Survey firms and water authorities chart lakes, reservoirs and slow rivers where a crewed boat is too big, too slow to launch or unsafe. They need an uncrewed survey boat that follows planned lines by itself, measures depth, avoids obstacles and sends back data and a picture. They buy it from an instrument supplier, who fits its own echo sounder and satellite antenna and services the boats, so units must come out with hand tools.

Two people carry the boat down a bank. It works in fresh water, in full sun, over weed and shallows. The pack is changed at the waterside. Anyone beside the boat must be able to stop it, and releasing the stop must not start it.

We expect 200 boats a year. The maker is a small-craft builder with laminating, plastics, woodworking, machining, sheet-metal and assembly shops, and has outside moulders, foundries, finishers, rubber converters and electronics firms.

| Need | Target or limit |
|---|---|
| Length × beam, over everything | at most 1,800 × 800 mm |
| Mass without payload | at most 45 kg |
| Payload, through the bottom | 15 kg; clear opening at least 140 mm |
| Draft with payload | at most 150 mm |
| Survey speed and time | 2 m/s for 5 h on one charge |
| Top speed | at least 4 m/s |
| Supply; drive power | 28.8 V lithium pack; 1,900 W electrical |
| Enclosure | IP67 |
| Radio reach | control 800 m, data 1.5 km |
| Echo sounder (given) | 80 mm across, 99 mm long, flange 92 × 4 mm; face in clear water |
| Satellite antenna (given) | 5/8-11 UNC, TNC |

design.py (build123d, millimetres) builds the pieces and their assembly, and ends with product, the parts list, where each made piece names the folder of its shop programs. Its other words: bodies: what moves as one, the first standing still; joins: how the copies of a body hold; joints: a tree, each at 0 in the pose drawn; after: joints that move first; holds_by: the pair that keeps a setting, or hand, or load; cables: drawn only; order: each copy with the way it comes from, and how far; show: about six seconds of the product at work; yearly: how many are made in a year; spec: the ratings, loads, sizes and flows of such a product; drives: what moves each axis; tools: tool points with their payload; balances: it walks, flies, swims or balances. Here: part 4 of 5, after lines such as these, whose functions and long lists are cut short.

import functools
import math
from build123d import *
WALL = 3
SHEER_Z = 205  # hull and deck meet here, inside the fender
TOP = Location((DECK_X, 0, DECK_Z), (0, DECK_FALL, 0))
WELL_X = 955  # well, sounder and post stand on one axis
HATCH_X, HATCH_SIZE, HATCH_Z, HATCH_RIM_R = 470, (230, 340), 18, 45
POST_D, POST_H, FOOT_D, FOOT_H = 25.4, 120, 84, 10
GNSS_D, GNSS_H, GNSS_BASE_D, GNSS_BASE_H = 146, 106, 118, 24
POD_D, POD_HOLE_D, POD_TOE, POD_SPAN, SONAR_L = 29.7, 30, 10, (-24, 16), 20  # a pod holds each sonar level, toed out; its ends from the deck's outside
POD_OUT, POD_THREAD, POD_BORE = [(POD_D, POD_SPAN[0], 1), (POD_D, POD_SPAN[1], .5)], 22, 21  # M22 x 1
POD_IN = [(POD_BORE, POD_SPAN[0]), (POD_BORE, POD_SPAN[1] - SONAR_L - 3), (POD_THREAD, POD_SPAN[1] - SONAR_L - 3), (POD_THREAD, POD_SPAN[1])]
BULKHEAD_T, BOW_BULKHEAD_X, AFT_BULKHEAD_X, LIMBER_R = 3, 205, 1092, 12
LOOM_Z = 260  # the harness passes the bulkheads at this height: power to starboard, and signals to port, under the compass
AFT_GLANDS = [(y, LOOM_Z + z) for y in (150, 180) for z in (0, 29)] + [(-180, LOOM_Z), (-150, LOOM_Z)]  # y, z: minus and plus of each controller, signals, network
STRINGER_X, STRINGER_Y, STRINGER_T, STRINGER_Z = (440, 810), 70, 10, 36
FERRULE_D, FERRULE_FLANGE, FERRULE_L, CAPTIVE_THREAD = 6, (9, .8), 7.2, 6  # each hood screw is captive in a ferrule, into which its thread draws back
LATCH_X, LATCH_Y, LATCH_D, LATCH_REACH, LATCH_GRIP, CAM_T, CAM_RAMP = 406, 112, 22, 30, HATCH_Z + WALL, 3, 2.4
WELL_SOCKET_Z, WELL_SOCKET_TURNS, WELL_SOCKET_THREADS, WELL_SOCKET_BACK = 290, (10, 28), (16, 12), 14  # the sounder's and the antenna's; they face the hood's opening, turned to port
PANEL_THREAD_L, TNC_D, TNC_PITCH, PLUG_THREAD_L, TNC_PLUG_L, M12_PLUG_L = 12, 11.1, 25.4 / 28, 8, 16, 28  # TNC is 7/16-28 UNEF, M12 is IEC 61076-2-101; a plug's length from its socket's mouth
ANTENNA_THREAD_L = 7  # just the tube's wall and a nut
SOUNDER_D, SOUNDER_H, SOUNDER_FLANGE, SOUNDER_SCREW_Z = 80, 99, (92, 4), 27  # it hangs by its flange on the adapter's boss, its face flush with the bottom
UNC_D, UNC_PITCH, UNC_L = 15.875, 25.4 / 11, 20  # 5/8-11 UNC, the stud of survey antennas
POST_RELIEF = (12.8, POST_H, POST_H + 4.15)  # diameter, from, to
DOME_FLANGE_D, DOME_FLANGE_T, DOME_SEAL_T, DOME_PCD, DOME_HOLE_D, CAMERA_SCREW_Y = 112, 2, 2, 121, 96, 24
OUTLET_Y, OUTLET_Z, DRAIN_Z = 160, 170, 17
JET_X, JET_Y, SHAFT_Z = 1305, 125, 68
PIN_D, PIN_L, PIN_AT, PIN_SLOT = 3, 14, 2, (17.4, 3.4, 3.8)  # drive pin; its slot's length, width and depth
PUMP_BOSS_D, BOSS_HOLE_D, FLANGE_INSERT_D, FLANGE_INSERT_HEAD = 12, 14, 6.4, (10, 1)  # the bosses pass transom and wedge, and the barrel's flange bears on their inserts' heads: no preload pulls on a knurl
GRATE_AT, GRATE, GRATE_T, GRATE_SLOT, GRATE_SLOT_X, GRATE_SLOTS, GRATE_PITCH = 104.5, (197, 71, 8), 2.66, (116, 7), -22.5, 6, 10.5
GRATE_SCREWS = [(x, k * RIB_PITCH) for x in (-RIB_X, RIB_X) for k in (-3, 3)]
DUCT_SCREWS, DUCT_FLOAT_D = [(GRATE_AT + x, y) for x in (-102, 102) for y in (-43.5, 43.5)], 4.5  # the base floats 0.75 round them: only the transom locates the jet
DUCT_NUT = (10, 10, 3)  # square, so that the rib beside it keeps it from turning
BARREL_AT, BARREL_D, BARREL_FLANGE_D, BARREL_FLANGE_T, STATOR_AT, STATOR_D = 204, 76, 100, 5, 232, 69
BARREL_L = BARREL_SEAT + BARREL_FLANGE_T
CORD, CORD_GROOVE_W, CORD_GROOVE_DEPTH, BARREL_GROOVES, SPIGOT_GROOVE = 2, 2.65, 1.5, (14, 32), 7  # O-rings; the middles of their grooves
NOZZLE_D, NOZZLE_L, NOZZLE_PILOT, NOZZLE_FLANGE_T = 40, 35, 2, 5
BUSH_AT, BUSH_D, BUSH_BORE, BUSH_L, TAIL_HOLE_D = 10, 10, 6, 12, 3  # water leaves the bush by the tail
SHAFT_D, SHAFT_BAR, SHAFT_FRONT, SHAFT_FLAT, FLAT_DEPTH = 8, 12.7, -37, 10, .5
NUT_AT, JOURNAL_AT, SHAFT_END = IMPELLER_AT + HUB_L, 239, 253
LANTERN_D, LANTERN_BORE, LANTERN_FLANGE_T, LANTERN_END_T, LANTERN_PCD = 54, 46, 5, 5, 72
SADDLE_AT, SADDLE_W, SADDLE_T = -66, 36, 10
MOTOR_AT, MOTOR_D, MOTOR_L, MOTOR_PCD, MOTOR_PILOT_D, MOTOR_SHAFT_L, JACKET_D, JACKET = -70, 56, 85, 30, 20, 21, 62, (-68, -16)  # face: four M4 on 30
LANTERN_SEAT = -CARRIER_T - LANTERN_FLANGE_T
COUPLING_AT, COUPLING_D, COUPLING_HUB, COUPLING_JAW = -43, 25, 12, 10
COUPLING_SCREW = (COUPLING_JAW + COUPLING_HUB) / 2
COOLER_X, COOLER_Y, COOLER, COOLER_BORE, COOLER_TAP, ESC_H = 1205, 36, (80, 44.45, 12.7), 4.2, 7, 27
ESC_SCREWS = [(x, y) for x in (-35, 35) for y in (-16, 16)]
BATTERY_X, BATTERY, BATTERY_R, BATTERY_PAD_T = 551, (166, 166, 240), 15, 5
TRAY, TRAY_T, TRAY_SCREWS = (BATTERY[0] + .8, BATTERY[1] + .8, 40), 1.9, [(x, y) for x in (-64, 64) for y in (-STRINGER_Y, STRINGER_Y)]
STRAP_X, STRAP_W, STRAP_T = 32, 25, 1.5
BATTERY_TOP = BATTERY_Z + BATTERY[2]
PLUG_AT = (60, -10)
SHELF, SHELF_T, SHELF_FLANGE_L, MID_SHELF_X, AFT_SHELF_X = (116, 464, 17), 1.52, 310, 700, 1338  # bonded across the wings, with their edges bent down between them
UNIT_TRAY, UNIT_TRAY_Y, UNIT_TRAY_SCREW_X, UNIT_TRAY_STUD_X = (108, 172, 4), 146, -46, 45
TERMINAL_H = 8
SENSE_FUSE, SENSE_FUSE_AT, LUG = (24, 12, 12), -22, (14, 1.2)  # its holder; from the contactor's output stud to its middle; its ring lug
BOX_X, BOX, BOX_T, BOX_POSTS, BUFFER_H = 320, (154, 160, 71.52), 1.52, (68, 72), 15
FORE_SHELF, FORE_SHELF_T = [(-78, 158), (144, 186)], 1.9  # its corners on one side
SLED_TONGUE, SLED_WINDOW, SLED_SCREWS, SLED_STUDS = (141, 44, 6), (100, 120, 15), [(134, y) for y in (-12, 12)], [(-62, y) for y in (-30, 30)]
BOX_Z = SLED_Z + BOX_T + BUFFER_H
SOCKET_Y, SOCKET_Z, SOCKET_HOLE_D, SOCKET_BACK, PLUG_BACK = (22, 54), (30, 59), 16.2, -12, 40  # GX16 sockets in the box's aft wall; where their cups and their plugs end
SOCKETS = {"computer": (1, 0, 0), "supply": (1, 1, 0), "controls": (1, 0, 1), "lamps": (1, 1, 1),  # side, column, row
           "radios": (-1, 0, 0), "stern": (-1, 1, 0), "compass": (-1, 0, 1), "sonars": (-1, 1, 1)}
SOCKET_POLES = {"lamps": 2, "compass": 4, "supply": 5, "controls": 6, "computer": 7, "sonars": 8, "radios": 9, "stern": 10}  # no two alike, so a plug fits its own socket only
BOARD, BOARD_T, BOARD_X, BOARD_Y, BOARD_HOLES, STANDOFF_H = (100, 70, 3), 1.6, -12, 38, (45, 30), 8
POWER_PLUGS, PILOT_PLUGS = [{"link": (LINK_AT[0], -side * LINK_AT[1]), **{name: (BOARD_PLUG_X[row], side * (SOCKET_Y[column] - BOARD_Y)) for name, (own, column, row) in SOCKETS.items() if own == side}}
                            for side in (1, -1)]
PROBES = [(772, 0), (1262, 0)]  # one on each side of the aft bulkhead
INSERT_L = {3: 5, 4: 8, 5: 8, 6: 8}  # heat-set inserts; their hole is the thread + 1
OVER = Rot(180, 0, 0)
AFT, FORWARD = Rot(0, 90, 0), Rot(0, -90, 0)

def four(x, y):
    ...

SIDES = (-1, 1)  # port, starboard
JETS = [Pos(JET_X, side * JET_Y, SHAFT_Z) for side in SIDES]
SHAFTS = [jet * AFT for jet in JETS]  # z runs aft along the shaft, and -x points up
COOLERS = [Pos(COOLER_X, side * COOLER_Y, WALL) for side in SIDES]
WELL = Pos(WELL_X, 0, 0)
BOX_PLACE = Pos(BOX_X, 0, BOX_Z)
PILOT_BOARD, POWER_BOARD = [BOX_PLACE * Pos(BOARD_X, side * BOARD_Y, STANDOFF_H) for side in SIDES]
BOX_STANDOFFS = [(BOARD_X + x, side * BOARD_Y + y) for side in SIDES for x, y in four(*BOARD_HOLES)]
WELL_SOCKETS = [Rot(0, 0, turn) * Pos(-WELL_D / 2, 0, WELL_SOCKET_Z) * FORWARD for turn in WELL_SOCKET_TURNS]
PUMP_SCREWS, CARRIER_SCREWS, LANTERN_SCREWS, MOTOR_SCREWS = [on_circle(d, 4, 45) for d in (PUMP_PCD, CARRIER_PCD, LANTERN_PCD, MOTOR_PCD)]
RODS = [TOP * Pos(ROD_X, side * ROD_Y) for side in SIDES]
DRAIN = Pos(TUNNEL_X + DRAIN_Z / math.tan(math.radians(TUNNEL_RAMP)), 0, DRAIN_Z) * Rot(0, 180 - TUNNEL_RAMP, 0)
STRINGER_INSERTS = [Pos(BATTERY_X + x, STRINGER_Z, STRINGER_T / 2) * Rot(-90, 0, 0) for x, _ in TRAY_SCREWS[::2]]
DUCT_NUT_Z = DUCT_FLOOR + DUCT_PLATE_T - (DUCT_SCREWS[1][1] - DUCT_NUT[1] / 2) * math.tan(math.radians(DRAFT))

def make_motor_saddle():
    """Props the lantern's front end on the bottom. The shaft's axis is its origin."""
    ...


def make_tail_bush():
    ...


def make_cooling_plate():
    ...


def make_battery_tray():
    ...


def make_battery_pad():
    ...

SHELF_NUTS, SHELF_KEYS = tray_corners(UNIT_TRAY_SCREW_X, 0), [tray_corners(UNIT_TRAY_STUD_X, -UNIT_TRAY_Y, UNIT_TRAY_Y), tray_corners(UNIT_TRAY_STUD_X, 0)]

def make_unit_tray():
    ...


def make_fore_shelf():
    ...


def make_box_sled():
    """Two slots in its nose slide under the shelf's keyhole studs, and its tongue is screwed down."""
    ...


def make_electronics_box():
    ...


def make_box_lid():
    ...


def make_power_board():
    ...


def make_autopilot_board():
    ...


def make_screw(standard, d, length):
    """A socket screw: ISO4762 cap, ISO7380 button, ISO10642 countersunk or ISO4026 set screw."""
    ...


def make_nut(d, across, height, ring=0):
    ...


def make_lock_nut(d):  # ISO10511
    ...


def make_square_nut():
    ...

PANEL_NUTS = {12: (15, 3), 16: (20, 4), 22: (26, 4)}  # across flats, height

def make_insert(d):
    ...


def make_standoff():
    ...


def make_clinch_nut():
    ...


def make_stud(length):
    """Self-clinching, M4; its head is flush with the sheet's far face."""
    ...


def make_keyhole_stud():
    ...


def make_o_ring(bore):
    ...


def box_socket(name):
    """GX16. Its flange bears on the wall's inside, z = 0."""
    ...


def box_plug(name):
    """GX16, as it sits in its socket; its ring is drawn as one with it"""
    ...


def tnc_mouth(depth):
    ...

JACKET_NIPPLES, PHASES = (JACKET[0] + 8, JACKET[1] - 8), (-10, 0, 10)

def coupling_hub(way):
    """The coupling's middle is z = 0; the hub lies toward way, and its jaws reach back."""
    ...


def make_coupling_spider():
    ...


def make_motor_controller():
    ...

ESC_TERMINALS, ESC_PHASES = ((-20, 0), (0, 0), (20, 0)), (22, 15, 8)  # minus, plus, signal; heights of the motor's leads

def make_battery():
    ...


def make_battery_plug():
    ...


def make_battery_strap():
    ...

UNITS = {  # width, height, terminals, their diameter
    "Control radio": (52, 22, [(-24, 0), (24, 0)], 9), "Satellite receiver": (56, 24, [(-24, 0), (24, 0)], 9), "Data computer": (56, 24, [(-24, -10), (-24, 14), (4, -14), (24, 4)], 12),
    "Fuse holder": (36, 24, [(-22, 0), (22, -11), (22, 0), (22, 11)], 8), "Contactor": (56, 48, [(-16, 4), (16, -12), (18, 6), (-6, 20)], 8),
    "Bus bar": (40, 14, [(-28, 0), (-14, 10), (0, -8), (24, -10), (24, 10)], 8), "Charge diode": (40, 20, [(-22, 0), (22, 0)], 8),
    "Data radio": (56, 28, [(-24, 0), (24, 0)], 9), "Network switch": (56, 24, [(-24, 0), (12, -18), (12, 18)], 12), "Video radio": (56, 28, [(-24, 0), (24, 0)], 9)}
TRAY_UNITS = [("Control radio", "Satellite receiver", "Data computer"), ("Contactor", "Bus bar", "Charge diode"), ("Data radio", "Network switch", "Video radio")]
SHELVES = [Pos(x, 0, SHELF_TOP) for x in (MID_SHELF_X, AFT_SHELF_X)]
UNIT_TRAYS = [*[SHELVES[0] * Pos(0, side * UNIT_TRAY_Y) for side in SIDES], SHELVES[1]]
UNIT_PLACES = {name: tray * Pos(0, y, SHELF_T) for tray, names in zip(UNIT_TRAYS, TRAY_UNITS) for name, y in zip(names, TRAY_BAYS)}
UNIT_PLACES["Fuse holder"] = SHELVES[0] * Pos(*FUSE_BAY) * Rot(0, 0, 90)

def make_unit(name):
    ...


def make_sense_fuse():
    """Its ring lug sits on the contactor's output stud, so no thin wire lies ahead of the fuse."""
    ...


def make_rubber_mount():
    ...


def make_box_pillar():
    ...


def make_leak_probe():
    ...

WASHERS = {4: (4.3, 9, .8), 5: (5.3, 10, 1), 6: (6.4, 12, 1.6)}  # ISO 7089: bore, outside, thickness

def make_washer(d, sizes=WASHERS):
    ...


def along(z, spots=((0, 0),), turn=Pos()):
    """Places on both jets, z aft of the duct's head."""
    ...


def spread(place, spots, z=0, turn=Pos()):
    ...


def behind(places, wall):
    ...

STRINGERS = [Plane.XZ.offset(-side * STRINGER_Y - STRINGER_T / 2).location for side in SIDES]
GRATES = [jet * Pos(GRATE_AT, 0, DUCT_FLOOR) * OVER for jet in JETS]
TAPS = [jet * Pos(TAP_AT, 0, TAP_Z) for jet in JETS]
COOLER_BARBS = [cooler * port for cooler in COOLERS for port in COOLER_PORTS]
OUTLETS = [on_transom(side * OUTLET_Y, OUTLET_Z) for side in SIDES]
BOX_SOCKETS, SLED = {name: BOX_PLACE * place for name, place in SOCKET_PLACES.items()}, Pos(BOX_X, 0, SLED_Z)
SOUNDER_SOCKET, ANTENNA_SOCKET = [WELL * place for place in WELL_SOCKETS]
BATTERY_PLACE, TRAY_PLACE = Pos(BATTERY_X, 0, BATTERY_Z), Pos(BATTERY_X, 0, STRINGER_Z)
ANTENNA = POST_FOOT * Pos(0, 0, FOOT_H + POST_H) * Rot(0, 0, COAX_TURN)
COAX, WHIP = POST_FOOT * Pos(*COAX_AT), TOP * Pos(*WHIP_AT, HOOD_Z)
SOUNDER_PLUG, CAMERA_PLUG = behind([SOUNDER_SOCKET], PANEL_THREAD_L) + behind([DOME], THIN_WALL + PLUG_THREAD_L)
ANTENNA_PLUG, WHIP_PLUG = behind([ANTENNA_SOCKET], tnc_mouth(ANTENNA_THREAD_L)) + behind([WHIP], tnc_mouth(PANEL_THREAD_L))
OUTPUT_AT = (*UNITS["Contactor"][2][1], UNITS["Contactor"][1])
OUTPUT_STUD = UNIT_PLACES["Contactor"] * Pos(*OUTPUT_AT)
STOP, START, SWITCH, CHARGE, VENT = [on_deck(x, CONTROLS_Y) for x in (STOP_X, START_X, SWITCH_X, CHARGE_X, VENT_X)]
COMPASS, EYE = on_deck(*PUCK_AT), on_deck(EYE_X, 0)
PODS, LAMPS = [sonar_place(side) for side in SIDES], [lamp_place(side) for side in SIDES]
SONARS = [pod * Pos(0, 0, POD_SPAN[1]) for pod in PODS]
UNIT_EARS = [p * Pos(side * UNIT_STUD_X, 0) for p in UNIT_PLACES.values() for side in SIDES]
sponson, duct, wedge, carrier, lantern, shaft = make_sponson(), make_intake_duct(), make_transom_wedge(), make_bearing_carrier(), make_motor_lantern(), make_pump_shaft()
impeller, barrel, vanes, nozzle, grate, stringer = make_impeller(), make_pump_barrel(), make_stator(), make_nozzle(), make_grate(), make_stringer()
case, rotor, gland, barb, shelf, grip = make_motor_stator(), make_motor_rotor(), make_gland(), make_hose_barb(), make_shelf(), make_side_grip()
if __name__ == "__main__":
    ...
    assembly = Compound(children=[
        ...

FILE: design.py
        *[p * make_lock_nut(8) for p in along(NUT_AT)],  # Impeller nut
        *[p * coupling_hub(1) for p in along(COUPLING_AT)],  # Shaft hub
        *[p * coupling_hub(-1) for p in along(COUPLING_AT)],  # Motor hub
        *[p * make_coupling_spider() for p in along(COUPLING_AT)],  # Coupling spider
        *[p * make_screw("ISO4026", 4, 8) for way in (1, -1) for p in along(COUPLING_AT + way * COUPLING_SCREW, [(FLAT_DEPTH - SHAFT_D / 2 - 8, 0)], FORWARD)],  # Hub set screw
        *[p * lantern for p in SHAFTS],  # Motor lantern
        *[p * make_motor_saddle() for p in along(SADDLE_AT, turn=Rot(0, 0, 90))],  # Motor saddle
        *[p * make_screw("ISO4762", 4, 12) for p in along(LANTERN_SEAT, LANTERN_SCREWS, OVER)],  # Lantern screw
        *[p * case for p in along(MOTOR_AT)],  # Motor stator
        *[p * rotor for p in along(MOTOR_AT)],  # Motor rotor
        *[p * make_screw("ISO4762", 4, 10) for p in along(MOTOR_AT + LANTERN_END_T, MOTOR_SCREWS)],  # Motor screw
        *[p * barrel for p in along(BARREL_AT)],  # Pump barrel
        *[p * make_o_ring(71) for p in along(BARREL_AT + BARREL_GROOVES[0])],  # Nose O-ring
        *[p * make_o_ring(73) for p in along(BARREL_AT + BARREL_GROOVES[1])],  # Barrel O-ring
        *[p * vanes for p in along(STATOR_AT)],  # Stator
        *[p * make_tail_bush() for p in along(STATOR_AT + BUSH_AT)],  # Tail bush
        *[p * nozzle for p in along(BARREL_AT + BARREL_L)],  # Nozzle
        *[p * make_washer(5) for p in along(BARREL_AT + BARREL_L + NOZZLE_FLANGE_T, PUMP_SCREWS)],  # Pump washer
        *[p * make_screw("ISO4762", 5, 20) for p in along(BARREL_AT + BARREL_L + NOZZLE_FLANGE_T + WASHERS[5][2], PUMP_SCREWS)],  # Pump screw
        *[p * grate for p in GRATES],  # Grate
        *[p * make_screw("ISO10642", 3, 8) for place in GRATES for p in spread(place, GRATE_SCREWS, GRATE_T)],  # Grate screw
        *[p * make_screw("ISO10642", 3, 12) for jet in JETS for p in spread(jet, DUCT_SCREWS, -SHAFT_Z, OVER)],  # Duct screw
        *[p * make_square_nut() for jet in JETS for p in spread(jet, DUCT_SCREWS, DUCT_NUT_Z)],  # Duct nut
        *[p * barb for p in TAPS + COOLER_BARBS],  # Hose barb
        *[p * make_cooling_plate() for p in COOLERS],  # Cooling plate
        *[p * Pos(0, 0, COOLER[2]) * make_motor_controller() for p in COOLERS],  # Motor controller
        *[p * make_screw("ISO4762", 3, 8) for cooler in COOLERS for p in spread(cooler, ESC_SCREWS, COOLER[2] + 3)],  # Controller screw
        # battery and power block
        *[place * p * make_insert(4) for place in STRINGERS for p in STRINGER_INSERTS],  # Stringer insert
        TRAY_PLACE * make_battery_tray(),  # Battery tray-1
        *[p * make_screw("ISO7380", 4, 10) for p in spread(TRAY_PLACE, TRAY_SCREWS, TRAY_T)],  # Tray screw
        TRAY_PLACE * Pos(0, 0, TRAY_T) * make_battery_pad(),  # Battery pad-1
        BATTERY_PLACE * make_battery(),  # Battery-1
        BATTERY_PLACE * Pos(*PLUG_AT, BATTERY[2]) * make_battery_plug(),  # Battery plug-1
        *[Pos(BATTERY_X + side * STRAP_X, 0, (STRINGER_Z + BATTERY_TOP) / 2) * make_battery_strap() for side in SIDES],  # Battery strap
        *[Pos(*p, WALL) * make_leak_probe() for p in PROBES],  # Leak probe
        *[p * Pos(0, 0, -SHELF_T) * shelf for p in SHELVES],  # Shelf
        *[p * make_clinch_nut() for place in SHELVES for p in behind(spread(place, SHELF_NUTS), SHELF_T)],  # Unit tray nut
        *[p * make_keyhole_stud() for place, spots in zip(SHELVES, SHELF_KEYS) for p in spread(place, spots)],  # Unit tray stud
        *[p * make_unit_tray() for p in UNIT_TRAYS],  # Unit tray
        *[p * make_screw("ISO4762", 4, 8) for place in SHELVES for p in spread(place, SHELF_NUTS, SHELF_T)],  # Unit tray screw
        UNIT_PLACES["Bus bar"] * make_unit("Bus bar"),  # Bus bar-1
        UNIT_PLACES["Contactor"] * make_unit("Contactor"),  # Contactor-1
        OUTPUT_STUD * make_sense_fuse(),  # Sense fuse-1
        OUTPUT_STUD * Pos(0, 0, LUG[1]) * make_nut(8, 13, 6.8),  # Stud nut-1
        UNIT_PLACES["Fuse holder"] * make_unit("Fuse holder"),  # Fuse holder-1
        UNIT_PLACES["Charge diode"] * make_unit("Charge diode"),  # Charge diode-1
        UNIT_PLACES["Data computer"] * make_unit("Data computer"),  # Data computer-1
        UNIT_PLACES["Satellite receiver"] * make_unit("Satellite receiver"),  # Satellite receiver-1
        UNIT_PLACES["Control radio"] * make_unit("Control radio"),  # Control radio-1
        UNIT_PLACES["Data radio"] * make_unit("Data radio"),  # Data radio-1
        UNIT_PLACES["Network switch"] * make_unit("Network switch"),  # Network switch-1
        UNIT_PLACES["Video radio"] * make_unit("Video radio"),  # Video radio-1
        *[p * Pos(0, 0, -SHELF_T) * make_stud(12) for p in UNIT_EARS],  # Shelf stud
        *[p * Pos(0, 0, 3) * make_lock_nut(4) for p in UNIT_EARS],  # Unit nut
        # the electronics box
        Pos(BOX_X, 0, SHEER_Z) * make_fore_shelf(),  # Fore shelf-1
        *[p * make_clinch_nut() for p in behind(spread(SLED, SLED_SCREWS), FORE_SHELF_T)],  # Shelf nut
        *[p * make_keyhole_stud() for p in spread(SLED, SLED_STUDS)],  # Keyhole stud
        SLED * make_box_sled(),  # Box sled-1
        *[p * make_screw("ISO4762", 4, 8) for p in spread(SLED, SLED_SCREWS, BOX_T)],  # Sled screw
        *[p * make_stud(6) for p in spread(SLED, four(*BOX_POSTS))],  # Mount stud
        *[p * make_rubber_mount() for p in spread(BOX_PLACE, four(*BOX_POSTS), -BUFFER_H)],  # Rubber mount
        BOX_PLACE * make_electronics_box(),  # Electronics box-1
        *[p * make_box_pillar() for p in spread(BOX_PLACE, four(*BOX_POSTS), BOX_T)],  # Box pillar
        *[p * make_standoff() for p in spread(BOX_PLACE, BOX_STANDOFFS)],  # Standoff
        POWER_BOARD * make_power_board(),  # Power board-1
        PILOT_BOARD * make_autopilot_board(),  # Autopilot board-1
        *[p * make_screw("ISO4762", 3, 6) for p in spread(BOX_PLACE, BOX_STANDOFFS, STANDOFF_H + BOARD_T)],  # Board screw
        BOX_SOCKETS["computer"] * box_socket("computer"),  # Box socket computer-1
        BOX_SOCKETS["supply"] * box_socket("supply"),  # Box socket supply-1
        BOX_SOCKETS["controls"] * box_socket("controls"),  # Box socket controls-1
        BOX_SOCKETS["lamps"] * box_socket("lamps"),  # Box socket lamps-1
        BOX_SOCKETS["radios"] * box_socket("radios"),  # Box socket radios-1
        BOX_SOCKETS["stern"] * box_socket("stern"),  # Box socket stern-1
        BOX_SOCKETS["compass"] * box_socket("compass"),  # Box socket compass-1
        BOX_SOCKETS["sonars"] * box_socket("sonars"),  # Box socket sonars-1
        *[p * Pos(0, 0, BOX_T) * make_nut(16, 18, 2) for p in BOX_SOCKETS.values()],  # Socket nut
        BOX_SOCKETS["computer"] * box_plug("computer"),  # Box plug computer-1
        BOX_SOCKETS["supply"] * box_plug("supply"),  # Box plug supply-1
        BOX_SOCKETS["controls"] * box_plug("controls"),  # Box plug controls-1
        BOX_SOCKETS["lamps"] * box_plug("lamps"),  # Box plug lamps-1
        BOX_SOCKETS["radios"] * box_plug("radios"),  # Box plug radios-1
        BOX_SOCKETS["stern"] * box_plug("stern"),  # Box plug stern-1
        BOX_SOCKETS["compass"] * box_plug("compass"),  # Box plug compass-1
        BOX_SOCKETS["sonars"] * box_plug("sonars"),  # Box plug sonars-1
        BOX_PLACE * Pos(0, 0, BOX[2]) * make_box_lid(),  # Box lid-1
        *[p * make_screw("ISO7380", 4, 8) for p in spread(BOX_PLACE, four(*BOX_POSTS), BOX[2] + BOX_T)],  # Lid screw
    ])


CABLE_BEND, STACK, LEAD_TURN = 3.7, 2.7, (19, 12)  # bend radius in diameters; the pitch of thin leads in one plug or gland; how far behind its plug a lead turns, by column
RED, BLUE, SIGNAL, DARK, HOSE = "red rubber", "blue rubber", "grey rubber", "black rubber", "#c8d8e0 rubber"


def cable(d, finish, *corners):
    """A cable along straight runs between its corners, which are rounded."""
    corners = [Vector(p) for p in corners]
    ways = [(b - a).normalized() for a, b in zip(corners, corners[1:])]
    stations = [(corners[0], ways[0])]
    for corner, a, b in zip(corners[1:], ways, ways[1:]):
        half = math.radians(a.get_angle(b)) / 2
        reach = max(CABLE_BEND * d * math.tan(half), d)
        stations.append((corner - a * reach, a))
        if half > .5:
            stations.append((corner + (b - a).normalized() * reach * math.tan(half / 2), (a + b).normalized()))
        stations.append((corner + b * reach, b))
    stations.append((corners[-1], ways[-1]))
    return {"d": d, "finish": finish, "through": [["hull", [round(v, 2) for v in p], [round(v, 4) for v in way]] for p, way in stations]}


def tail(place, z, reach):
    """The last run into a fitting: it ends at z on the fitting's axis, and comes from reach further on."""
    return [(place * Pos(0, 0, z + reach)).position, (place * Pos(0, 0, z)).position]


def drop(place, z):
    """From the height z straight down on to a terminal."""
    return [(place.position.X, place.position.Y, z), place.position]


def terminal(name, k):
    return UNIT_PLACES[name] * Pos(*UNITS[name][2][k], UNITS[name][1] + TERMINAL_H)


def board_plug(name, side):
    board, plugs = (POWER_BOARD, POWER_PLUGS) if side > 0 else (PILOT_BOARD, PILOT_PLUGS)
    return board * Pos(*plugs[name], BOARD_T)


def pigtail(name):
    """Inside the box, from a board to a socket's cups."""
    cups = (BOX_SOCKETS[name] * Pos(0, 0, SOCKET_BACK)).position
    return [*drop(board_plug(name, SOCKETS[name][0]), cups.Z)[::-1], cups]


def lead(name, level, lane, *on, turn=None):
    """From a plug on the box, aft and across to a lane, and on through points at the same height."""
    x, y, z = (BOX_SOCKETS[name] * Pos(0, 0, PLUG_BACK)).position + Vector(0, 0, level * STACK)
    turn = x + (turn or LEAD_TURN[SOCKETS[name][1]])
    return [(x, y, z), *[(*p, z) for p in ((turn, y), (turn, lane), *on)]]


def onto(run, place):
    """Ends a level run on a terminal below it."""
    return [*run, *drop(place, run[-1][2])]


def arch(a, b, z):
    return onto(drop(a, z)[::-1], b)


def astern(run, gland, end, cross_z):
    """Through a gland of the aft bulkhead, down its side of the bay, and across to a terminal."""
    y, z = AFT_GLANDS[gland][0], run[-1][2]
    return onto([*run, (end.position.X, y, z), (end.position.X, y, cross_z)], end)


def controller(k, which, shift=0):
    return COOLERS[k] * Pos(ESC_TERMINALS[which][0] + shift, 0, COOLER[2] + ESC_H + 4)


def bight(down, up, z, depth):
    """A service loop: from the height z a cable hangs down at one spot, and comes up again at the next."""
    return [(*down, z), (*down, z - depth), (*up, z - depth), (*up, z)]


def slack(name, k, z, down, up, depth):
    """From a unit's terminal up, and through its service loop."""
    return [*drop(terminal(name, k), z)[::-1], *bight(down, up, z, depth)]


def to_well(name, k, z, down, socket):
    """From a unit's terminal through a service loop to the back of a socket in the well's wall."""
    corner, back = tail(socket, WELL_SOCKET_BACK, 18)
    return [*slack(name, k, z, down, (corner.X, corner.Y), 75)[:-1], corner, back]


def feeder(k, plus):
    """A lead to controller k. Its minus runs close under its plus, and they part only for their glands."""
    start, gland, under = terminal("Contactor", k + 1) if plus else terminal("Bus bar", k + 3), 2 * k + plus, 0 if plus else FEEDER_D + .2
    (y, z), pair_z, lane = AFT_GLANDS[gland], AFT_GLANDS[1][1] - under, AFT_GLANDS[gland][0] - 34
    run = [*drop(start, pair_z)[::-1], (PAIR_X, lane, pair_z), *bight((LOOP_X[0] - under, lane), (LOOP_X[1] + under, lane), pair_z, LOOP_DEPTH),
           (WELL_X, y, pair_z), *[(AFT_BULKHEAD_X - 70, y, pair_z), (AFT_BULKHEAD_X - 30, y, z)] * (not plus)]
    return astern(run, gland, controller(k, plus), CROSS_Z[k])


def charge_lead(side, z, end):
    """From the deck's socket aft over the wing, and back to the power tray."""
    corner, socket = tail(CHARGE * Pos(0, side * 2.2), -24, -22)
    return onto([socket, corner, *[(x, corner.Y, height) for x, height in ((corner.X + LOOP_DEPTH, corner.Z), (corner.X + LOOP_DEPTH, z), (LOOP_X[0], z))]], end)


def stern_lead(level, end, cross_z):
    return astern([*lead("stern", level + .5, PORT_LANE, (LOOP_X[0], PORT_LANE)), (WELL_X, AFT_GLANDS[4][0], LOOM_Z + level * STACK)], 4, end, cross_z)


MAIN_D, FEEDER_D, MAIN_Z, PAIR_X, CROSS_Z = 7, 6, 293, 762, (180, 152)
PORT_LANE, LOOP_X, LOOP_DEPTH, HOOD_LOOP_Z, HOOD_LOOP_DEPTH = -228, (806, 852), 115, 324, 200  # leads that pass the signal tray lie outboard of it
POLES = [(BATTERY_PLACE * Pos(PLUG_AT[0] + 10, PLUG_AT[1] + side * (MAIN_D + .2) / 2, BATTERY[2] + 15)).position for side in SIDES]  # plus, minus
PROBE_TOPS = [Pos(*p, WALL + 14) for p in PROBES]
NIPPLES = [[shaft * Pos(0, 0, MOTOR_AT + z) * FORWARD * Pos(0, 0, JACKET_D / 2 + 12) for z in JACKET_NIPPLES] for shaft in SHAFTS]
ANTENNA_LEAD, HOSE_Z = ANTENNA * Pos(0, 0, 11) * AFT, SHAFT_Z + 68
COAX_LOOP = [(ANTENNA * Pos(r, 0, z)).position for r, z in ((150, -19), (186, -45), (150, -69))]

# Rails: 28.8 V from the pack, 66 A (90 A peak) through the 100 A fuse and the contactor on 16 mm2, then 8 mm2 to each controller (33 A, 45 A peak), and three phases to its motor.
#   Ahead of the aft bulkhead it lies to starboard, plus beside minus, 0.2 m or more from the compass.
#   Charging: 33.6 V, 20 A from the deck's socket on 2 x 4 mm2, through the blocking diode, which keeps the socket's pins dead, and the holder's 25 A fuse to the pack.
#   28.8 V, 1.3 A through the holder's 5 A fuse to the power board (its own 3 A fuse), on and off by the main switch. Four 60 V converters, each with its own current limit, make:
#   12 V 0.2 A for the stop relay and the contactor's coil alone;
#   12 V 0.2 A for the sounder alone, on its own cores past the computer;
#   12 V 1.8 A, behind resettable fuses, for the lamps and the payload: computer and, through that, camera, switch and the data and video radios;
#   5.6 V 1.2 A for the autopilot, its leak probes and, each behind its own 5 V regulator, receiver and control radio (limit 0.7 A), compass and both sonars (0.3 A). All come back by themselves after a short.
# Drives: throttle pulses come from the autopilot; the controllers sense speed by back voltage, so there is no encoder, brake or fan.
#   Each controller reads its motor's thermistor, cuts back from 100 C, and reports both temperatures and its current to the autopilot on the third core of its signal lead.
# Stop: the stop button drops a self-holding relay on the power board, which cuts both the contactor's coil and the precharge; only the start button sets it again.
#   The autopilot reads the relay and the controllers' voltage, and its watchdog transistor closes the contactor only on a charged bus with the throttles at rest.
#   The lead that precharges (0.6 A at most) and senses that bus ends in a 1 A fuse on the contactor's output stud.
# Several leads to the trays have a service loop for their way to the opening, and those of camera and whip let the hood lie on the deck beside it.
# Lugs, the plugs on boards and units and the harness's ties aren't drawn, and a hose ends at the tip of the barb over which it is pushed and clipped
CABLES = [
    cable(MAIN_D, RED, *onto([tuple(POLES[0])], terminal("Fuse holder", 0))),
    cable(MAIN_D, DARK, POLES[1], (652, POLES[1].Y, POLES[1].Z), (684, 22, 262), (692, 66, MAIN_Z), *drop(terminal("Bus bar", 2), MAIN_Z)),
    cable(MAIN_D, RED, *arch(terminal("Fuse holder", 1), terminal("Contactor", 0), MAIN_Z)),
    *[cable(FEEDER_D, finish, *feeder(k, plus)) for k in (0, 1) for plus, finish in enumerate((DARK, RED))],
    # charging
    cable(4, RED, *charge_lead(1, 256, terminal("Charge diode", 1))),
    cable(4, DARK, *charge_lead(-1, 250, terminal("Bus bar", 1))),
    cable(4, RED, *onto([*drop(terminal("Charge diode", 0), 265)[::-1], (662, 150, 265)], terminal("Fuse holder", 2))),
    # inside the box
    *[cable(4, SIGNAL, *pigtail(name)) for name in SOCKETS],
    cable(4, SIGNAL, *arch(board_plug("link", 1), board_plug("link", -1), BOX_Z + 40)),
    # the power board
    cable(2.5, RED, *onto(lead("supply", -1.5, 100, (636, 100)), terminal("Fuse holder", 3))),
    cable(2.5, DARK, *onto(lead("supply", -.5, UNIT_TRAY_Y), terminal("Bus bar", 0))),
    cable(2.5, SIGNAL, *onto([*lead("supply", .5, 108, (610, 108)), (640, 108, 275)], terminal("Contactor", 3))),
    cable(2.5, RED, *onto([*lead("supply", 1.5, 96, (600, 96)), (636, 96, 279)], OUTPUT_STUD * Pos(SENSE_FUSE_AT, 0, SENSE_FUSE[2]))),
    *[cable(2.5, SIGNAL, *lead("controls", 1 - k, 190, (button.position.X - 30, 190)), *tail(button, z, -18)) for k, (button, z) in enumerate(((STOP, -32), (START, -30), (SWITCH, -30)))],
    cable(4, SIGNAL, *lead("lamps", .8, 92, (370, 92), turn=15), (340, 92, 306), (290, 0, 306), *tail(LAMPS[0], -14, -20)),
    cable(4, SIGNAL, *lead("lamps", -.8, 92, (330, 92), turn=15), (300, 92, 306), *tail(LAMPS[1], -14, -20)),
    cable(4, SIGNAL, *onto([*lead("computer", 0, -98, (580, -98), turn=25), (630, -98, LOOM_Z)], terminal("Data computer", 0))),
    # the autopilot
    *[cable(2.5, SIGNAL, *lead("sonars", side / 2, -92, (225, -92), (225, side * 20), (190, side * 20)), *tail(sonar, -SONAR_L, -46)) for side, sonar in zip(SIDES, SONARS)],
    cable(4, SIGNAL, *lead("compass", 0, PORT_LANE, (745, PORT_LANE)), *tail(COMPASS, -16, -36)),
    *[cable(2.5, SIGNAL, *onto(lead("radios", level, end.position.Y), end)) for level, end in ((-.5, terminal("Satellite receiver", 0)), (.5, terminal("Control radio", 0)))],
    cable(2.5, SIGNAL, *onto(lead("stern", -1.5, PORT_LANE, (PROBES[0][0], PORT_LANE)), PROBE_TOPS[0])),
    *[cable(2.5, SIGNAL, *stern_lead(*run)) for run in ((-1, controller(0, 2, -1.7), CROSS_Z[1]), (0, controller(1, 2, 1.7), CROSS_Z[0]), (1, PROBE_TOPS[1], CROSS_Z[0]))],
    # the computer and its network
    cable(3, DARK, *to_well("Data computer", 2, 272, (788, -50), SOUNDER_SOCKET)),
    cable(3, DARK, *onto([tuple(p) for p in tail(SOUNDER_PLUG, M12_PLUG_L, 20)[::-1]], WELL * Pos(0, 0, SOUNDER_H))),
    cable(4, BLUE, *slack("Data computer", 1, HOOD_LOOP_Z, (590, -112), (550, -112), HOOD_LOOP_DEPTH), *tail(CAMERA_PLUG, M12_PLUG_L, 24)),
    cable(4, BLUE, *onto([*slack("Data computer", 3, LOOM_Z, *[(x, -130) for x in LOOP_X], LOOP_DEPTH),
                          *[(x, AFT_GLANDS[5][0], z) for x, z in ((WELL_X, LOOM_Z), (1200, LOOM_Z), (terminal("Network switch", 0).position.X, 274))]], terminal("Network switch", 0))),
    *[cable(4, BLUE, *arch(terminal("Network switch", k), terminal(radio, 0), LOOM_Z)) for k, radio in ((1, "Data radio"), (2, "Video radio"))],
    # coaxial leads
    *[cable(4, DARK, *slack(radio, 1, 268, (1412, side * 80), (1448, side * 96), 75), *tail(rod, -20, -32)) for side, radio, rod in zip(SIDES, ("Data radio", "Video radio"), RODS)],
    cable(4, DARK, *slack("Control radio", 1, HOOD_LOOP_Z, (610, -126), (570, -126), HOOD_LOOP_DEPTH), *tail(WHIP_PLUG, TNC_PLUG_L, 22)),
    cable(4, DARK, *to_well("Satellite receiver", 1, 280, (800, -100), ANTENNA_SOCKET)),
    cable(4, DARK, *tail(ANTENNA_PLUG, TNC_PLUG_L, 8)[::-1], *bight((930, -40), (980, -46), WELL_SOCKET_Z, LOOP_DEPTH), *tail(COAX, -14, -63)),
    cable(5, DARK, *tail(ANTENNA_LEAD, GNSS_BASE_D / 2 + 14, 18)[::-1], *COAX_LOOP, *tail(COAX, 24, 24)),
    # the jets: three phases and a thermistor's lead each, and cooling water from the pump through the controller's plate and the motor's jacket
    *[cable(5, finish, *tail(shaft * Pos(x, 0), MOTOR_AT - MOTOR_L - 5, -22)[::-1], *tail(cooler * Pos(0, 0, COOLER[2] + z) * FORWARD, 30, 52))
      for shaft, cooler in zip(SHAFTS, COOLERS) for x, z, finish in zip(PHASES, ESC_PHASES, (RED, "yellow rubber", DARK))],
    *[cable(2, SIGNAL, *tail(shaft * Pos(0, -side * 16), MOTOR_AT - MOTOR_L, -12)[::-1], *tail(cooler * Pos(0, side * 12, COOLER[2] + ESC_PHASES[1]) * FORWARD, 30, 37))
      for side, shaft, cooler in zip(SIDES, SHAFTS, COOLERS)],
    *[hose for k, side in enumerate(SIDES) for hose in (
        cable(6, HOSE, *tail(TAPS[k], 18, 28)[::-1], (1368, side * COOLER_Y, 150), (1280, side * COOLER_Y, WALL + COOLER[2] / 2), tail(COOLER_BARBS[2 * k + 1], 18, 0)[0]),
        cable(6, HOSE, *tail(COOLER_BARBS[2 * k], 18, 38)[::-1], (COOLER_X - 96, side * COOLER_Y, HOSE_Z), *drop(NIPPLES[k][0], HOSE_Z)),
        cable(6, HOSE, *drop(NIPPLES[k][1], HOSE_Z)[::-1], (1300, side * OUTLET_Y, HOSE_Z), *tail(OUTLETS[k], -24, -80)))],
]


# ---------------------------------------------------------------- product
def made(name, material, finish, **more):
    return {name: {"folder": name.lower().replace(" ", "_"), "material": material, "finish": finish, **more}}


def unit(name, material, finish, grams, *threads, **more):
    return {"bought": name, "material": material, "finish": finish, "grams": grams, **({"threads": list(threads)} if threads else {}), **more}


def thread(male, d, pitch, start, end):
    """start, end: points, or heights on the piece's axis."""
    return {"male": male, "d": d, "pitch": pitch, **{key: list(p) if isinstance(p, tuple) else [0, 0, p] for key, p in (("from", start), ("to", end))}}


def tnc_threads(d, pitch, depth):
    return thread(True, d, pitch, 0, -depth), thread(True, TNC_D, TNC_PITCH, -depth, -tnc_mouth(depth))


def stainless(standard):
    return {"bought": standard, "material": "stainless steel 316", "finish": "stainless steel"}


def panel_nut(d, pitch):
    return unit(f"thin panel nut M{d}x{pitch}", "brass", "nickel", d * d // 64, thread(False, d, pitch, 0, PANEL_NUTS[d][1]))


def n(name, count=1, lot=0):
    """The names of a lot of copies."""
    return [f"{name}-{lot * count + k + 1}" for k in range(count)]


def point(place, z=0):
    return [round(v, 3) for v in (place * Pos(0, 0, z)).position]


def axis(place, sign=1):
    return [round(sign * v, 6) for v in Plane(place).z_dir]


def put(copies, way, travel):
    return {"put": copies, "from": way, "travel": travel}


def poured(*names):
    return {"put": [f"{name}-1" for name in names], "in_place": "poured"}


def fitted(copies, nuts, places, travel=45):
    """Fittings go in from outside, and their nuts on from inside."""
    return [step for copy, nut, place in zip(copies, nuts, places) for step in (put([copy], axis(place), travel), put([nut], axis(place, -1), 32))]


def pairs(copies, others, how):
    return [[copy, others[k * len(others) // len(copies)], how] for k, copy in enumerate(copies)]


UP, DOWN, ASTERN, AHEAD, DECK_UP, DECK_DOWN = [0, 0, 1], [0, 0, -1], [1, 0, 0], [-1, 0, 0], axis(TOP), axis(TOP, -1)
ORANGE, BLACK, GREY, WHITE, PAINTED, BRIGHT = "#ffab0a plastic", "black plastic", "dark grey plastic", "white plastic", "#16181c paint", "stainless steel"
AL, SHEET, A4 = "aluminium 6061-T6", "aluminium 5052-H32", "stainless steel 316"
BONDS = ["Bow hull bond", "Aft hull bond", "Bow deck bond", "Aft deck bond", "Well foot bond", "Well head bond"]
BONDED = [*[(wall, shell) for shell in ("Hull", "Deck") for wall in ("Bow bulkhead", "Aft bulkhead")], ("Well foot", "Well tube"), ("Well head", "Well tube")]
CAPTIVE = "captive panel screw M4 x 14 in a flanged ferrule"
MOTOR = "brushless motor 56 mm, water jacket, winding thermistor, 300 rpm/V, 28.8 V 850 W"
COUPLING, HINGE, LATCH = "jaw coupling 25 x 34, bores 8, 5 N m", "torque hinge 40 x 40, right, 0.8 N m, for M4", "flush quarter-turn latch 22 mm, IP67"
GRIP = "pull-up strap handle with a spring steel core and two end caps, 40 kg"
GNSS, ROD, WHIP_UNIT = "GNSS survey antenna, 5/8-11 UNC, TNC", "glass fibre rod antenna 2.4 / 5.8 GHz, N plug", "whip antenna 458 MHz with loading coils"

PIECES = {
    **made("Hull", "ASA", ORANGE), **made("Deck", "ASA", ORANGE), **made("Sponson", "ASA", ORANGE), **made("Hood", "ASA", WHITE),
    **made("Well cover", "ASA", ORANGE), **made("Aft hatch", "ASA", ORANGE), **made("Port lens", "PETG", "#4a2410 plastic"), **made("Starboard lens", "PETG", "#4a2410 plastic"),
    **made("Bow bulkhead", "ABS", GREY), **made("Aft bulkhead", "ABS", GREY), **made("Bulkhead arch", "ABS", GREY), **made("Stringer", "ABS", GREY), **made("Side float", "foam", "#d8d4c0 plastic"),
    **made("Hood coaming", "ABS", GREY), **made("Hatch coaming", "ABS", GREY), **made("Hinge bar", "ASA", ORANGE),
    **made("Hood seal", "foam", "black rubber"), **made("Hatch seal", "foam", "black rubber"), **made("Well seal", "foam", "black rubber"),  # "foam" seals are soft closed-cell EPDM sponge, 40 kPa as squeezed
    **made("Well tube", "ABS", GREY), **made("Well head", "ABS", GREY), **made("Well foot", "ABS", GREY),
    **made("Sounder adapter", "acetal (POM)", BLACK), **made("Dome ring", AL, PAINTED), **made("Dome seal", "foam", "black rubber"),
    **made("Post", AL, PAINTED, threads=[thread(True, UNC_D, UNC_PITCH, POST_RELIEF[2], POST_H + UNC_L)]), **made("Post foot", AL, PAINTED),
    **made("Rod plate", SHEET, "aluminium"), **made("Motor saddle", "ABS", GREY),
    **made("Eye pad", "ASA", BLACK), **made("Port pad", "ASA", BLACK), **made("Starboard pad", "ASA", BLACK),
    **made("Post plate", SHEET, "aluminium"), **made("Camera plate", SHEET, "aluminium"), **made("Handle plate", SHEET, "aluminium"), **made("Stern handle", A4, BRIGHT),
    **made("Intake duct", "PA6-GF30", BLACK), **made("Intake shoe", "PA6-GF30", BLACK), **made("Transom wedge", "ASA", BLACK), **made("Stator", "aluminium A356", PAINTED), **made("Grate", A4, BRIGHT),
    **made("Bearing carrier", AL, "aluminium"), **made("Motor lantern", AL, "aluminium"), **made("Pump barrel", AL, "aluminium"), **made("Cooling plate", AL, "aluminium"),
    **made("Pump shaft", A4, BRIGHT), **made("Impeller", A4, BRIGHT), **made("Tail bush", "acetal (POM)", WHITE), **made("Nozzle", "acetal (POM)", BLACK),
    **made("Battery tray", SHEET, "aluminium"), **made("Battery pad", "rubber EPDM", "black rubber"), **made("Shelf", SHEET, "aluminium"), **made("Fore shelf", SHEET, "aluminium"),
    **made("Electronics box", SHEET, "aluminium"), **made("Box lid", SHEET, "aluminium"), **made("Power board", "FR4", "green plastic"), **made("Autopilot board", "FR4", "green plastic"),
    **made("Box sled", SHEET, "aluminium"), **made("Unit tray", SHEET, "aluminium"), **made("Hatch stiffener", SHEET, "aluminium"), **made("Transom gasket", "foam", "black rubber"),
    **made("Sonar pod", "ASA", ORANGE, threads=[thread(False, POD_THREAD, 1, POD_SPAN[1], POD_IN[2][1])]),
    "Duct bed": unit("marine polyurethane sealant, on a primer for polyamide", "polyurethane resin", "black rubber", 15),
    "Fender": unit("slotted fender profile 38 mm, EPDM sponge with a closed skin", "rubber EPDM", "black rubber", 1800),
    "Bow float": unit("two-part polyurethane foam resin, closed cells", "polyurethane foam resin", "#d8d4c0 plastic", 80),
    **{name: unit("two-part polyurethane adhesive resin, gap filling to 8 mm", "polyurethane resin", "#d8d4c0 plastic", grams) for name, grams in zip(BONDS, (16, 18, 16, 25, 10, 14))},  # a thick bead of it stays cool and doesn't soften the shells
    "Bulkhead gland": unit("cable gland M16 x 1.5 with multi-hole seal, nylon, IP68", "PA6", BLACK, 7, thread(True, 16, 1.5, 0, -9)),
    "Sounder socket": unit("M12 panel socket, A-coded, 5 poles, rear mounting M16 x 1.5, potted lead, IP68 open or mated", "brass", "nickel", 22,
                           thread(True, 16, 1.5, 0, -PANEL_THREAD_L), thread(False, 12, 1, -PANEL_THREAD_L, PLUG_THREAD_L - PANEL_THREAD_L)),
    "Antenna socket": unit("TNC bulkhead socket, rear mounting, crimped lead, IP68 open or mated", "brass", "nickel", 20, *tnc_threads(12, 1, ANTENNA_THREAD_L)),
    **{name: unit(f"M12 cable plug, {coding}, moulded on, IP68", "brass", "nickel", 14, thread(True, 12, 1, 0, -PLUG_THREAD_L)) for name, coding in (("Sounder plug", "A-coded, 5 poles"), ("Camera plug", "D-coded, 4 poles"))},
    **{name: unit("TNC cable plug, crimped, IP68", "brass", "nickel", 12, thread(False, TNC_D, TNC_PITCH, -PLUG_THREAD_L, 0)) for name in ("Antenna plug", "Whip plug")},
    "Hood ferrule": unit(CAPTIVE, A4, BRIGHT, 1.2), "Hood screw": unit(CAPTIVE, A4, BRIGHT, 1.5, thread(True, 4, .7, -FERRULE_L - FERRULE_FLANGE[1], -FERRULE_L - FERRULE_FLANGE[1] - CAPTIVE_THREAD)),
    "Flange insert": unit("headed heat-set insert M5 x 9, head 10", A4, BRIGHT, 1.3, thread(False, 5, .8, FLANGE_INSERT_HEAD[1], -INSERT_L[5])),
    **{name: panel_nut(16, 1.5) for name in ("Bulkhead gland nut", "Sounder socket nut", "Drain nut", "Whip nut", "Deck nut M16")},
    **{name: panel_nut(12, 1) for name in ("Outlet nut", "Coax nut", "Antenna socket nut", "Lamp nut")}, "Latch nut": panel_nut(22, 1), "Deck nut M22": panel_nut(22, 1),
    "Cooling outlet": unit("through-hull outlet M12 for 4 mm hose, with a non-return duckbill", A4, BRIGHT, 14, thread(True, 12, 1, 0, -10)),  # a jet run astern draws no air through it
    "Drain plug": unit("transom drain socket M16 with screw plug", "PA6", BLACK, 6, thread(True, 16, 1.5, 0, -10)),
    "Hose barb": unit("hose barb M5 for 4 mm hose, nylon", "PA6", BLACK, .5, thread(True, 5, .8, 0, -4.5)),  # no metal, so the wet aluminium has no partner to corrode against
    "Echo sounder": unit("echo sounder 200 kHz, flanged housing, 0.2 to 50 m, RS232, 12 V 2 W", "PVC", BLACK, 1000),
    "Antenna base": unit(GNSS, "aluminium", PAINTED, 260, thread(False, UNC_D, UNC_PITCH, 0, UNC_L + 2)), "Antenna radome": unit(GNSS, "ASA", WHITE, 190),
    "Coax socket": unit("TNC bulkhead socket with plug, IP67", "brass", "nickel", 24, thread(True, 12, 1, 0, -14)),
    "Dome": unit("tinted camera dome 104 mm", "PC", "#14181e plastic", 45),
    "Camera": unit("pan and tilt network camera module, 12 V 4 W", "ABS", BLACK, 110, thread(False, 12, 1, -PLUG_THREAD_L, 0), *[thread(False, 3, .5, (0, side * CAMERA_SCREW_Y, 0), (0, side * CAMERA_SCREW_Y, 6)) for side in SIDES]),
    "Whip base": unit(WHIP_UNIT, "brass", "#c4c8cc plastic", 90, *tnc_threads(16, 1.5, PANEL_THREAD_L)), "Whip": unit(WHIP_UNIT, A4, "#2a2e34 paint", 50),
    "Rod socket": unit("N bulkhead socket, IP67", "brass", "nickel", 35, thread(True, 16, 1.5, 0, -20), thread(True, 16, 25.4 / 24, 4, 15)),
    "Rod ferrule": unit(ROD, "aluminium", "#b4b8bc plastic", 70, thread(False, 16, 25.4 / 24, 0, 12)),
    "Rod antenna": unit(ROD, "PA6-GF30", "#a8b0b8 plastic", 90), "Rod cap": unit(ROD, "PVC", "#c8ccd0 plastic", 5),
    "Compass": unit("three-axis compass puck, I2C, 5 V 0.05 W, IP67", "ASA", WHITE, 45, thread(True, 16, 1.5, 0, -16)),
    "Obstacle sonar": unit("ultrasonic range sensor M22, beam of 30 degrees, 5 V 0.1 W, IP67", "ABS", BLACK, 18, thread(True, POD_THREAD, 1, 0, -SONAR_L)),
    "Bow lamp": unit("sealed LED panel lamp M12, 12 V 0.5 W", "PC", "clear", 4, thread(True, 12, 1, 0, -14)),
    "Stop button": unit("emergency stop button 22 mm, twist release, 1 NC, IP67", "PA6", "red plastic", 40, thread(True, 22, 1, 0, -14)),  # buttons and the camera's head move, but are drawn as one piece
    "Start button": unit("momentary push button 22 mm, 1 NO, 36 V 5 A, IP67", A4, BRIGHT, 30, thread(True, 22, 1, 0, -14)),
    "Main switch": unit("latching push switch 22 mm, 36 V 5 A, IP67", A4, BRIGHT, 30, thread(True, 22, 1, 0, -14)),
    "Charge socket": unit("charging socket 22 mm with cap, 2 poles, 20 A, IP67", "PA6", BLACK, 20, thread(True, 22, 1, 0, -14)),
    "Vent": unit("membrane vent plug M16, IP68", "PA6", BLACK, 5, thread(True, 16, 1.5, 0, -10)),
    "Tow eye": unit("eye bolt M6 x 20", A4, "#50463c paint", 17, thread(True, 6, 1, 0, -20)),
    "Eye washer": unit("penny washer M6, 20 x 1.5", A4, BRIGHT, 3.4), "Grip washer": unit("penny washer M5, 20 x 1.2", A4, BRIGHT, 2.8),
    "Side grip": unit(GRIP, "rubber EPDM", "#5a4630 rubber", 30), "Grip cap": unit(GRIP, A4, "#ffab0a paint", 16),
    "Fixed leaf": unit(HINGE, "zinc die-cast", PAINTED, 38.5), "Moving leaf": unit(HINGE, "zinc die-cast", PAINTED, 26.6),
    "Latch body": unit(LATCH, "PA6-GF30", BLACK, 10, thread(True, LATCH_D, 1, 0, -HATCH_Z)),
    "Latch spindle": unit(LATCH, A4, BRIGHT, 20, thread(False, 4, .7, .2 - LATCH_GRIP - CAM_T, 8 - LATCH_GRIP)), "Latch cam": unit("latch cam, reach 30, square 7", A4, BRIGHT, 12),
    "Motor stator": unit(MOTOR, "aluminium", "#23407a paint", 640, *[thread(False, 4, .7, (*p, 0), (*p, -7)) for p in MOTOR_SCREWS]), "Motor rotor": unit(MOTOR, "steel", "steel", 280),
    **{name: unit(COUPLING, "aluminium", "aluminium", 17, thread(False, 4, .7, (-COUPLING_D / 2, 0, way * COUPLING_SCREW), (-SHAFT_D / 2, 0, way * COUPLING_SCREW)))
       for name, way in (("Shaft hub", 1), ("Motor hub", -1))},
    "Coupling spider": unit(COUPLING, "TPU", "red plastic", 3),
    "Motor controller": unit("brushless speed controller, potted, reversing, with temperature limit and telemetry, 60 V 80 A", "aluminium", BLACK, 140),
    **{f"Bearing {name} ring": unit("ball bearing 608-2RS, 8 x 22 x 7", "stainless steel 420", BRIGHT, grams) for name, grams in (("outer", 8), ("inner", 4))},
    "Shaft clip": unit("circlip DIN 471 8 x 0.8", "stainless spring steel 301", BRIGHT, .2, flexible=True),
    "Bore clip": unit("circlip DIN 472 22 x 1", "stainless spring steel 301", BRIGHT, 1, flexible=True),
    "Lip seal": unit("rotary shaft seal 12 x 19 x 5, NBR, stainless spring", "rubber NBR", "black rubber", 2),
    **{name: {"bought": f"ORING {bore}x{CORD}", "material": "rubber NBR"} for name, bore in (("Carrier O-ring", 23), ("Nose O-ring", 71), ("Barrel O-ring", 73))},
    "Battery": unit("lithium-ion pack 28.8 V 50 Ah, 100 A, sealed, with protection board and thermistor", "ABS", "#1c2026 plastic", 8000),
    "Battery plug": unit("battery plug, 2 poles, keyed, 120 A", "PA6", "yellow plastic", 25),
    "Battery strap": unit("webbing strap 25 mm with cam buckle", "webbing", BLACK, 40, flexible=True),
    "Leak probe": unit("bilge water probe, 3.3 V", "ABS", "blue plastic", 8),
    "Bus bar": unit("covered negative bus bar, five M6 studs, 150 A", "PA6", BLACK, 85),
    "Contactor": unit("sealed contactor 100 A, coil 12 V 2 W", "PA6", BLACK, 190, thread(True, 8, 1.25, OUTPUT_AT, (*OUTPUT_AT[:2], OUTPUT_AT[2] + TERMINAL_H))),
    "Fuse holder": unit("covered fuse holder with a 100 A, a 25 A and a 5 A fuse, 58 V", "PA6", "red plastic", 70),
    "Sense fuse": unit("stud-mounted fuse holder with a 1 A fuse, 58 V, breaks 1000 A", "PA6", "red plastic", 8),
    "Charge diode": unit("ideal diode module, 60 V 30 A, 1 W", "aluminium", "#4a5058 paint", 60),
    "Satellite receiver": unit("RTK satellite receiver, 5 V 1.5 W", "aluminium", "#4a5058 paint", 110),
    "Control radio": unit("control radio 458 MHz, 5 V 2 W", "aluminium", "#4a5058 paint", 80),
    "Data radio": unit("data radio 2.4 GHz, power over Ethernet, 12 V 5 W", "aluminium", "#4a5058 paint", 120),
    "Video radio": unit("video radio 5.8 GHz, power over Ethernet, 12 V 5 W", "aluminium", "#4a5058 paint", 120),
    "Network switch": unit("three-port network switch, power over Ethernet, 12 V 1 W", "aluminium", "#4a5058 paint", 90),
    "Data computer": unit("cased single-board computer with serial ports and power over Ethernet, 12 V 5 W", "aluminium", "#4a5058 paint", 150),
    **{f"Box socket {name}": unit(f"GX16-{poles} panel socket, keyed, {poles} pins, 125 V 4 A", "zinc die-cast", "nickel", 11.5, thread(True, 16, 1, 0, 11.5)) for name, poles in SOCKET_POLES.items()},
    "Socket nut": unit("thin panel nut M16x1", "brass", "nickel", 1.4, thread(False, 16, 1, 0, 2)),
    **{f"Box plug {name}": unit(f"GX16-{poles} cable plug, keyed, {poles} contacts, 125 V 4 A", "zinc die-cast", "nickel", 23, thread(False, 16, 1, 4.5, 12.5)) for name, poles in SOCKET_POLES.items()},
    "Duct nut": unit("square slot nut M3, 10 x 10 x 3", A4, BRIGHT, 2.2, thread(False, 3, .5, 0, DUCT_NUT[2])),
    **{name: unit("self-clinching keyhole stud for sheet of 1.5", A4, BRIGHT, .5) for name in ("Keyhole stud", "Unit tray stud")},
    "Rubber mount": unit("vibration mount 15 x 15, M4 male and female", "rubber NR", "black rubber", 7, thread(False, 4, .7, 0, 5), thread(True, 4, .7, BUFFER_H, BUFFER_H + 10)),
    "Box pillar": unit("hexagon standoff M4 x 70", "aluminium", "aluminium", 6, thread(False, 4, .7, 0, 12), thread(False, 4, .7, BOX[2] - BOX_T, BOX[2] - BOX_T - 12)),
    "Standoff": {"bought": "STANDOFF M3x8"}, "Shelf nut": {"bought": "CLINCH M4"}, "Unit tray nut": {"bought": "CLINCH M4"},
    "Shelf stud": {"bought": "STUD M4x12"}, "Mount stud": {"bought": "STUD M4x6"}, "Drive pin": stainless("ISO2338 3x14"), "Stud nut": stainless("ISO4032 M8"),
    **{name: {"bought": f"INSERT M{d}x{INSERT_L[d]}"} for name, d in (("Well insert", 6), ("Hood insert", 4), ("Hinge insert", 4), ("Base insert", 3), ("Head insert", 4), ("Tap insert", 5), ("Stringer insert", 4))},
    **{name: stainless(standard) for standard, names in {
        "ISO4762 M3x6": ["Board screw"], "ISO4762 M3x8": ["Controller screw"], "ISO4762 M4x8": ["Sled screw", "Unit tray screw"], "ISO4762 M4x10": ["Motor screw"], "ISO4762 M4x12": ["Lantern screw"],
        "ISO4762 M4x16": ["Carrier screw"], "ISO4762 M5x16": ["Handle screw"], "ISO4762 M5x20": ["Pump screw"], "ISO4762 M6x16": ["Adapter screw"],
        "ISO7380 M3x8": ["Camera screw"], "ISO7380 M3x12": ["Dome screw"], "ISO7380 M4x8": ["Lid screw", "Cam screw"], "ISO7089 M4": ["Cam washer"], "ISO7380 M4x10": ["Tray screw"],
        "ISO7089 M5": ["Pump washer"], "ISO10642 M8x20": ["Post screw"], "ISO7380 M5x25": ["Foot screw", "Grip screw"], "ISO7380 M6x12": ["Cover screw"], "ISO7089 M6": ["Adapter washer", "Cover washer"],
        "ISO10642 M3x8": ["Grate screw"], "ISO10642 M3x12": ["Duct screw"], "ISO10642 M4x12": ["Hinge screw"], "ISO10642 M4x16": ["Hatch screw"], "ISO4026 M4x8": ["Hub set screw"], "ISO4026 M6x12": ["Sounder set screw"],
        "ISO10511 M4": ["Hatch nut", "Unit nut"], "ISO7040 M5": ["Foot nut", "Grip nut"], "ISO7040 M6": ["Eye nut"], "ISO7040 M8": ["Impeller nut"]}.items() for name in names},
}


def turning(k):
    """What turns with jet k's impeller."""
    return [*[f"{name}-{k + 1}" for name in ("Pump shaft", "Shaft clip", "Impeller", "Drive pin", "Impeller nut", "Shaft hub", "Motor hub", "Coupling spider", "Motor rotor")],
            *[f"{name}-{k + i}" for name in ("Bearing inner ring", "Hub set screw") for i in (1, 3)]]


def jet_steps(k):
    """Jet k is built on the bench, bedded on the hull, and closed from outside the transom."""
    one, two = lambda name: [f"{name}-{k + 1}"], lambda name: [f"{name}-{k + 3}"]
    return [
        {"group": f"cartridge {k + 1}", "steps": [
            {"put": one("Bearing carrier")}, put(one("Lip seal"), AHEAD, 40), put(two("Lip seal"), AHEAD, 35),
            put(one("Bearing outer ring") + one("Bearing inner ring"), AHEAD, 40), put(two("Bearing outer ring") + two("Bearing inner ring"), AHEAD, 35),
            put(one("Bore clip"), AHEAD, 25), put(one("Carrier O-ring"), ASTERN, 15)]},
        {"group": f"motor {k + 1}", "steps": [
            {"put": one("Motor stator") + one("Motor rotor")}, put(one("Motor lantern"), ASTERN, 30), put(n("Motor screw", 4, k), ASTERN, 70),
            put(one("Motor hub"), ASTERN, 60), put(two("Hub set screw"), UP, 30), put(one("Coupling spider"), ASTERN, 50)]},
        {"group": f"jet {k + 1}", "steps": [
            {"put": one("Intake duct")}, put(one("Intake shoe"), DOWN, 65), put(n("Base insert", 4, k), DOWN, 10), put(n("Head insert", 4, k), AHEAD, 12), put(n("Flange insert", 4, k), ASTERN, 12),
            put(one("Transom gasket"), ASTERN, 20), put(one("Tap insert"), UP, 12), put(one("Hose barb"), UP, 10), put([f"@cartridge {k + 1}"], AHEAD, 30), put(n("Carrier screw", 4, k), AHEAD, 30),
            put(one("Pump shaft"), ASTERN, 295), put(one("Shaft clip"), AHEAD, 25),
            {"put": one("Drive pin"), "path": [[0, 0, PIN_L], [60, 0, 0]]}, put(one("Impeller"), ASTERN, 55), put(one("Impeller nut"), ASTERN, 30),
            put(one("Shaft hub"), AHEAD, 15), put(one("Hub set screw"), UP, 35), put([f"@motor {k + 1}"], AHEAD, 50), put(n("Lantern screw", 4, k), AHEAD, 15)]},
        put(one("Motor saddle"), UP, 380), {"put": [f"@jet {k + 1}"], "path": [[-25, 0, 0], [0, 0, 380]]},
        {"put": one("Duct bed"), "in_place": "poured"}, put(one("Transom wedge"), ASTERN, 30),
        {"group": f"barrel {k + 1}", "steps": [{"put": one("Pump barrel")}, put(one("Barrel O-ring"), AHEAD, 40), put(one("Nose O-ring"), AHEAD, 25)]},
        put([f"@barrel {k + 1}"], ASTERN, 90),
        {"group": f"stator {k + 1}", "steps": [{"put": one("Stator")}, put(one("Tail bush"), AHEAD, 25)]},
        put([f"@stator {k + 1}"], ASTERN, 60), put(one("Nozzle"), ASTERN, 35), put(n("Pump washer", 4, k), ASTERN, 35), put(n("Pump screw", 4, k), ASTERN, 65),
        *[{"put": n("Duct nut", 2, 2 * k + end), "path": [[0, 0, 12], [-20 * way, 0, 0], [0, 0, 380]]} for end, way in enumerate(SIDES)],
        put(n("Duct screw", 4, k), DOWN, 16), put(one("Grate"), DOWN, 10), put(n("Grate screw", 4, k), DOWN, 12),
        {"group": f"controller {k + 1}", "steps": [
            {"put": one("Cooling plate")}, put([f"Hose barb-{2 * k + 3}"], AHEAD, 10), put([f"Hose barb-{2 * k + 4}"], ASTERN, 10), put(one("Motor controller"), UP, 10), put(n("Controller screw", 4, k), UP, 40)]},
        put([f"@controller {k + 1}"], UP, 380)]


def shelf_steps(k, studs):
    return [{"group": f"shelf {k + 1}", "steps": [{"put": n("Shelf", 1, k)}, put(n("Unit tray nut", 2, k) + studs, DOWN, 14)]}, put([f"@shelf {k + 1}"], UP, 180)]


def tray_steps(k, path, screws):
    """Tray k is loaded on the bench, slid under its studs and screwed down."""
    return [{"group": f"tray {k + 1}", "steps": [{"put": n("Unit tray", 1, k)}, put(n("Shelf stud", 6, k), DOWN, 14), put([f"{name}-1" for name in TRAY_UNITS[k]], UP, 25), put(n("Unit nut", 6, k), UP, 60),
                                                 *[put(["Sense fuse-1"], UP, 15), put(["Stud nut-1"], UP, 20)] * ("Contactor" in TRAY_UNITS[k])]},
            {"put": [f"@tray {k + 1}"], "path": path}, put(screws, UP, 190)]


PADS = ["Eye pad-1", "Port pad-1", "Starboard pad-1"]
ORDER = [
    {"put": ["Hull-1"]}, put(n("Sponson", 2), DOWN, 210), put(n("Stringer", 2), UP, 210), put(n("Stringer insert", 4), UP, 12),
    put(["Well foot-1"], UP, 210), put(n("Well insert", 6), UP, 12), put(["Well tube-1"], UP, 210),  # the tube stands loose over its foot until the deck and the head are on
    *fitted(["Sounder socket-1", "Antenna socket-1"], ["Sounder socket nut-1", "Antenna socket nut-1"], WELL_SOCKETS, 30),
    put(["Bow bulkhead-1", "Aft bulkhead-1"], UP, 370), put(["Bulkhead arch-1"], ASTERN, 15), poured(*BONDS[:2]), poured("Bow float"),
    put(n("Bulkhead gland", 6), ASTERN, 15), put(n("Bulkhead gland nut", 6), AHEAD, 10), {"put": ["Drain plug-2"], "path": [[30, 0, 0], [0, 0, 370]]}, put(["Drain nut-2"], AHEAD, 10),
    *fitted(n("Cooling outlet", 2) + ["Drain plug-1"], n("Outlet nut", 2) + ["Drain nut-1"], OUTLETS + [DRAIN]),
    *jet_steps(0), *jet_steps(1),
    put(["Battery tray-1"], UP, 310), put(n("Tray screw", 4), UP, 50), put(["Battery pad-1"], UP, 310), put(n("Leak probe", 2), UP, 370), put(n("Side float", 4), UP, 170),
    *shelf_steps(0, n("Unit tray stud", 4) + n("Shelf stud", 2, 9)), *shelf_steps(1, n("Unit tray stud", 2, 2)),
    *tray_steps(2, [[-115, 0, 0], [0, 0, 180]], n("Unit tray screw", 2, 1)),
    {"group": "fore shelf", "steps": [{"put": ["Fore shelf-1"]}, put(n("Shelf nut", 2) + n("Keyhole stud", 2), DOWN, 10)]}, put(["@fore shelf"], UP, 170),
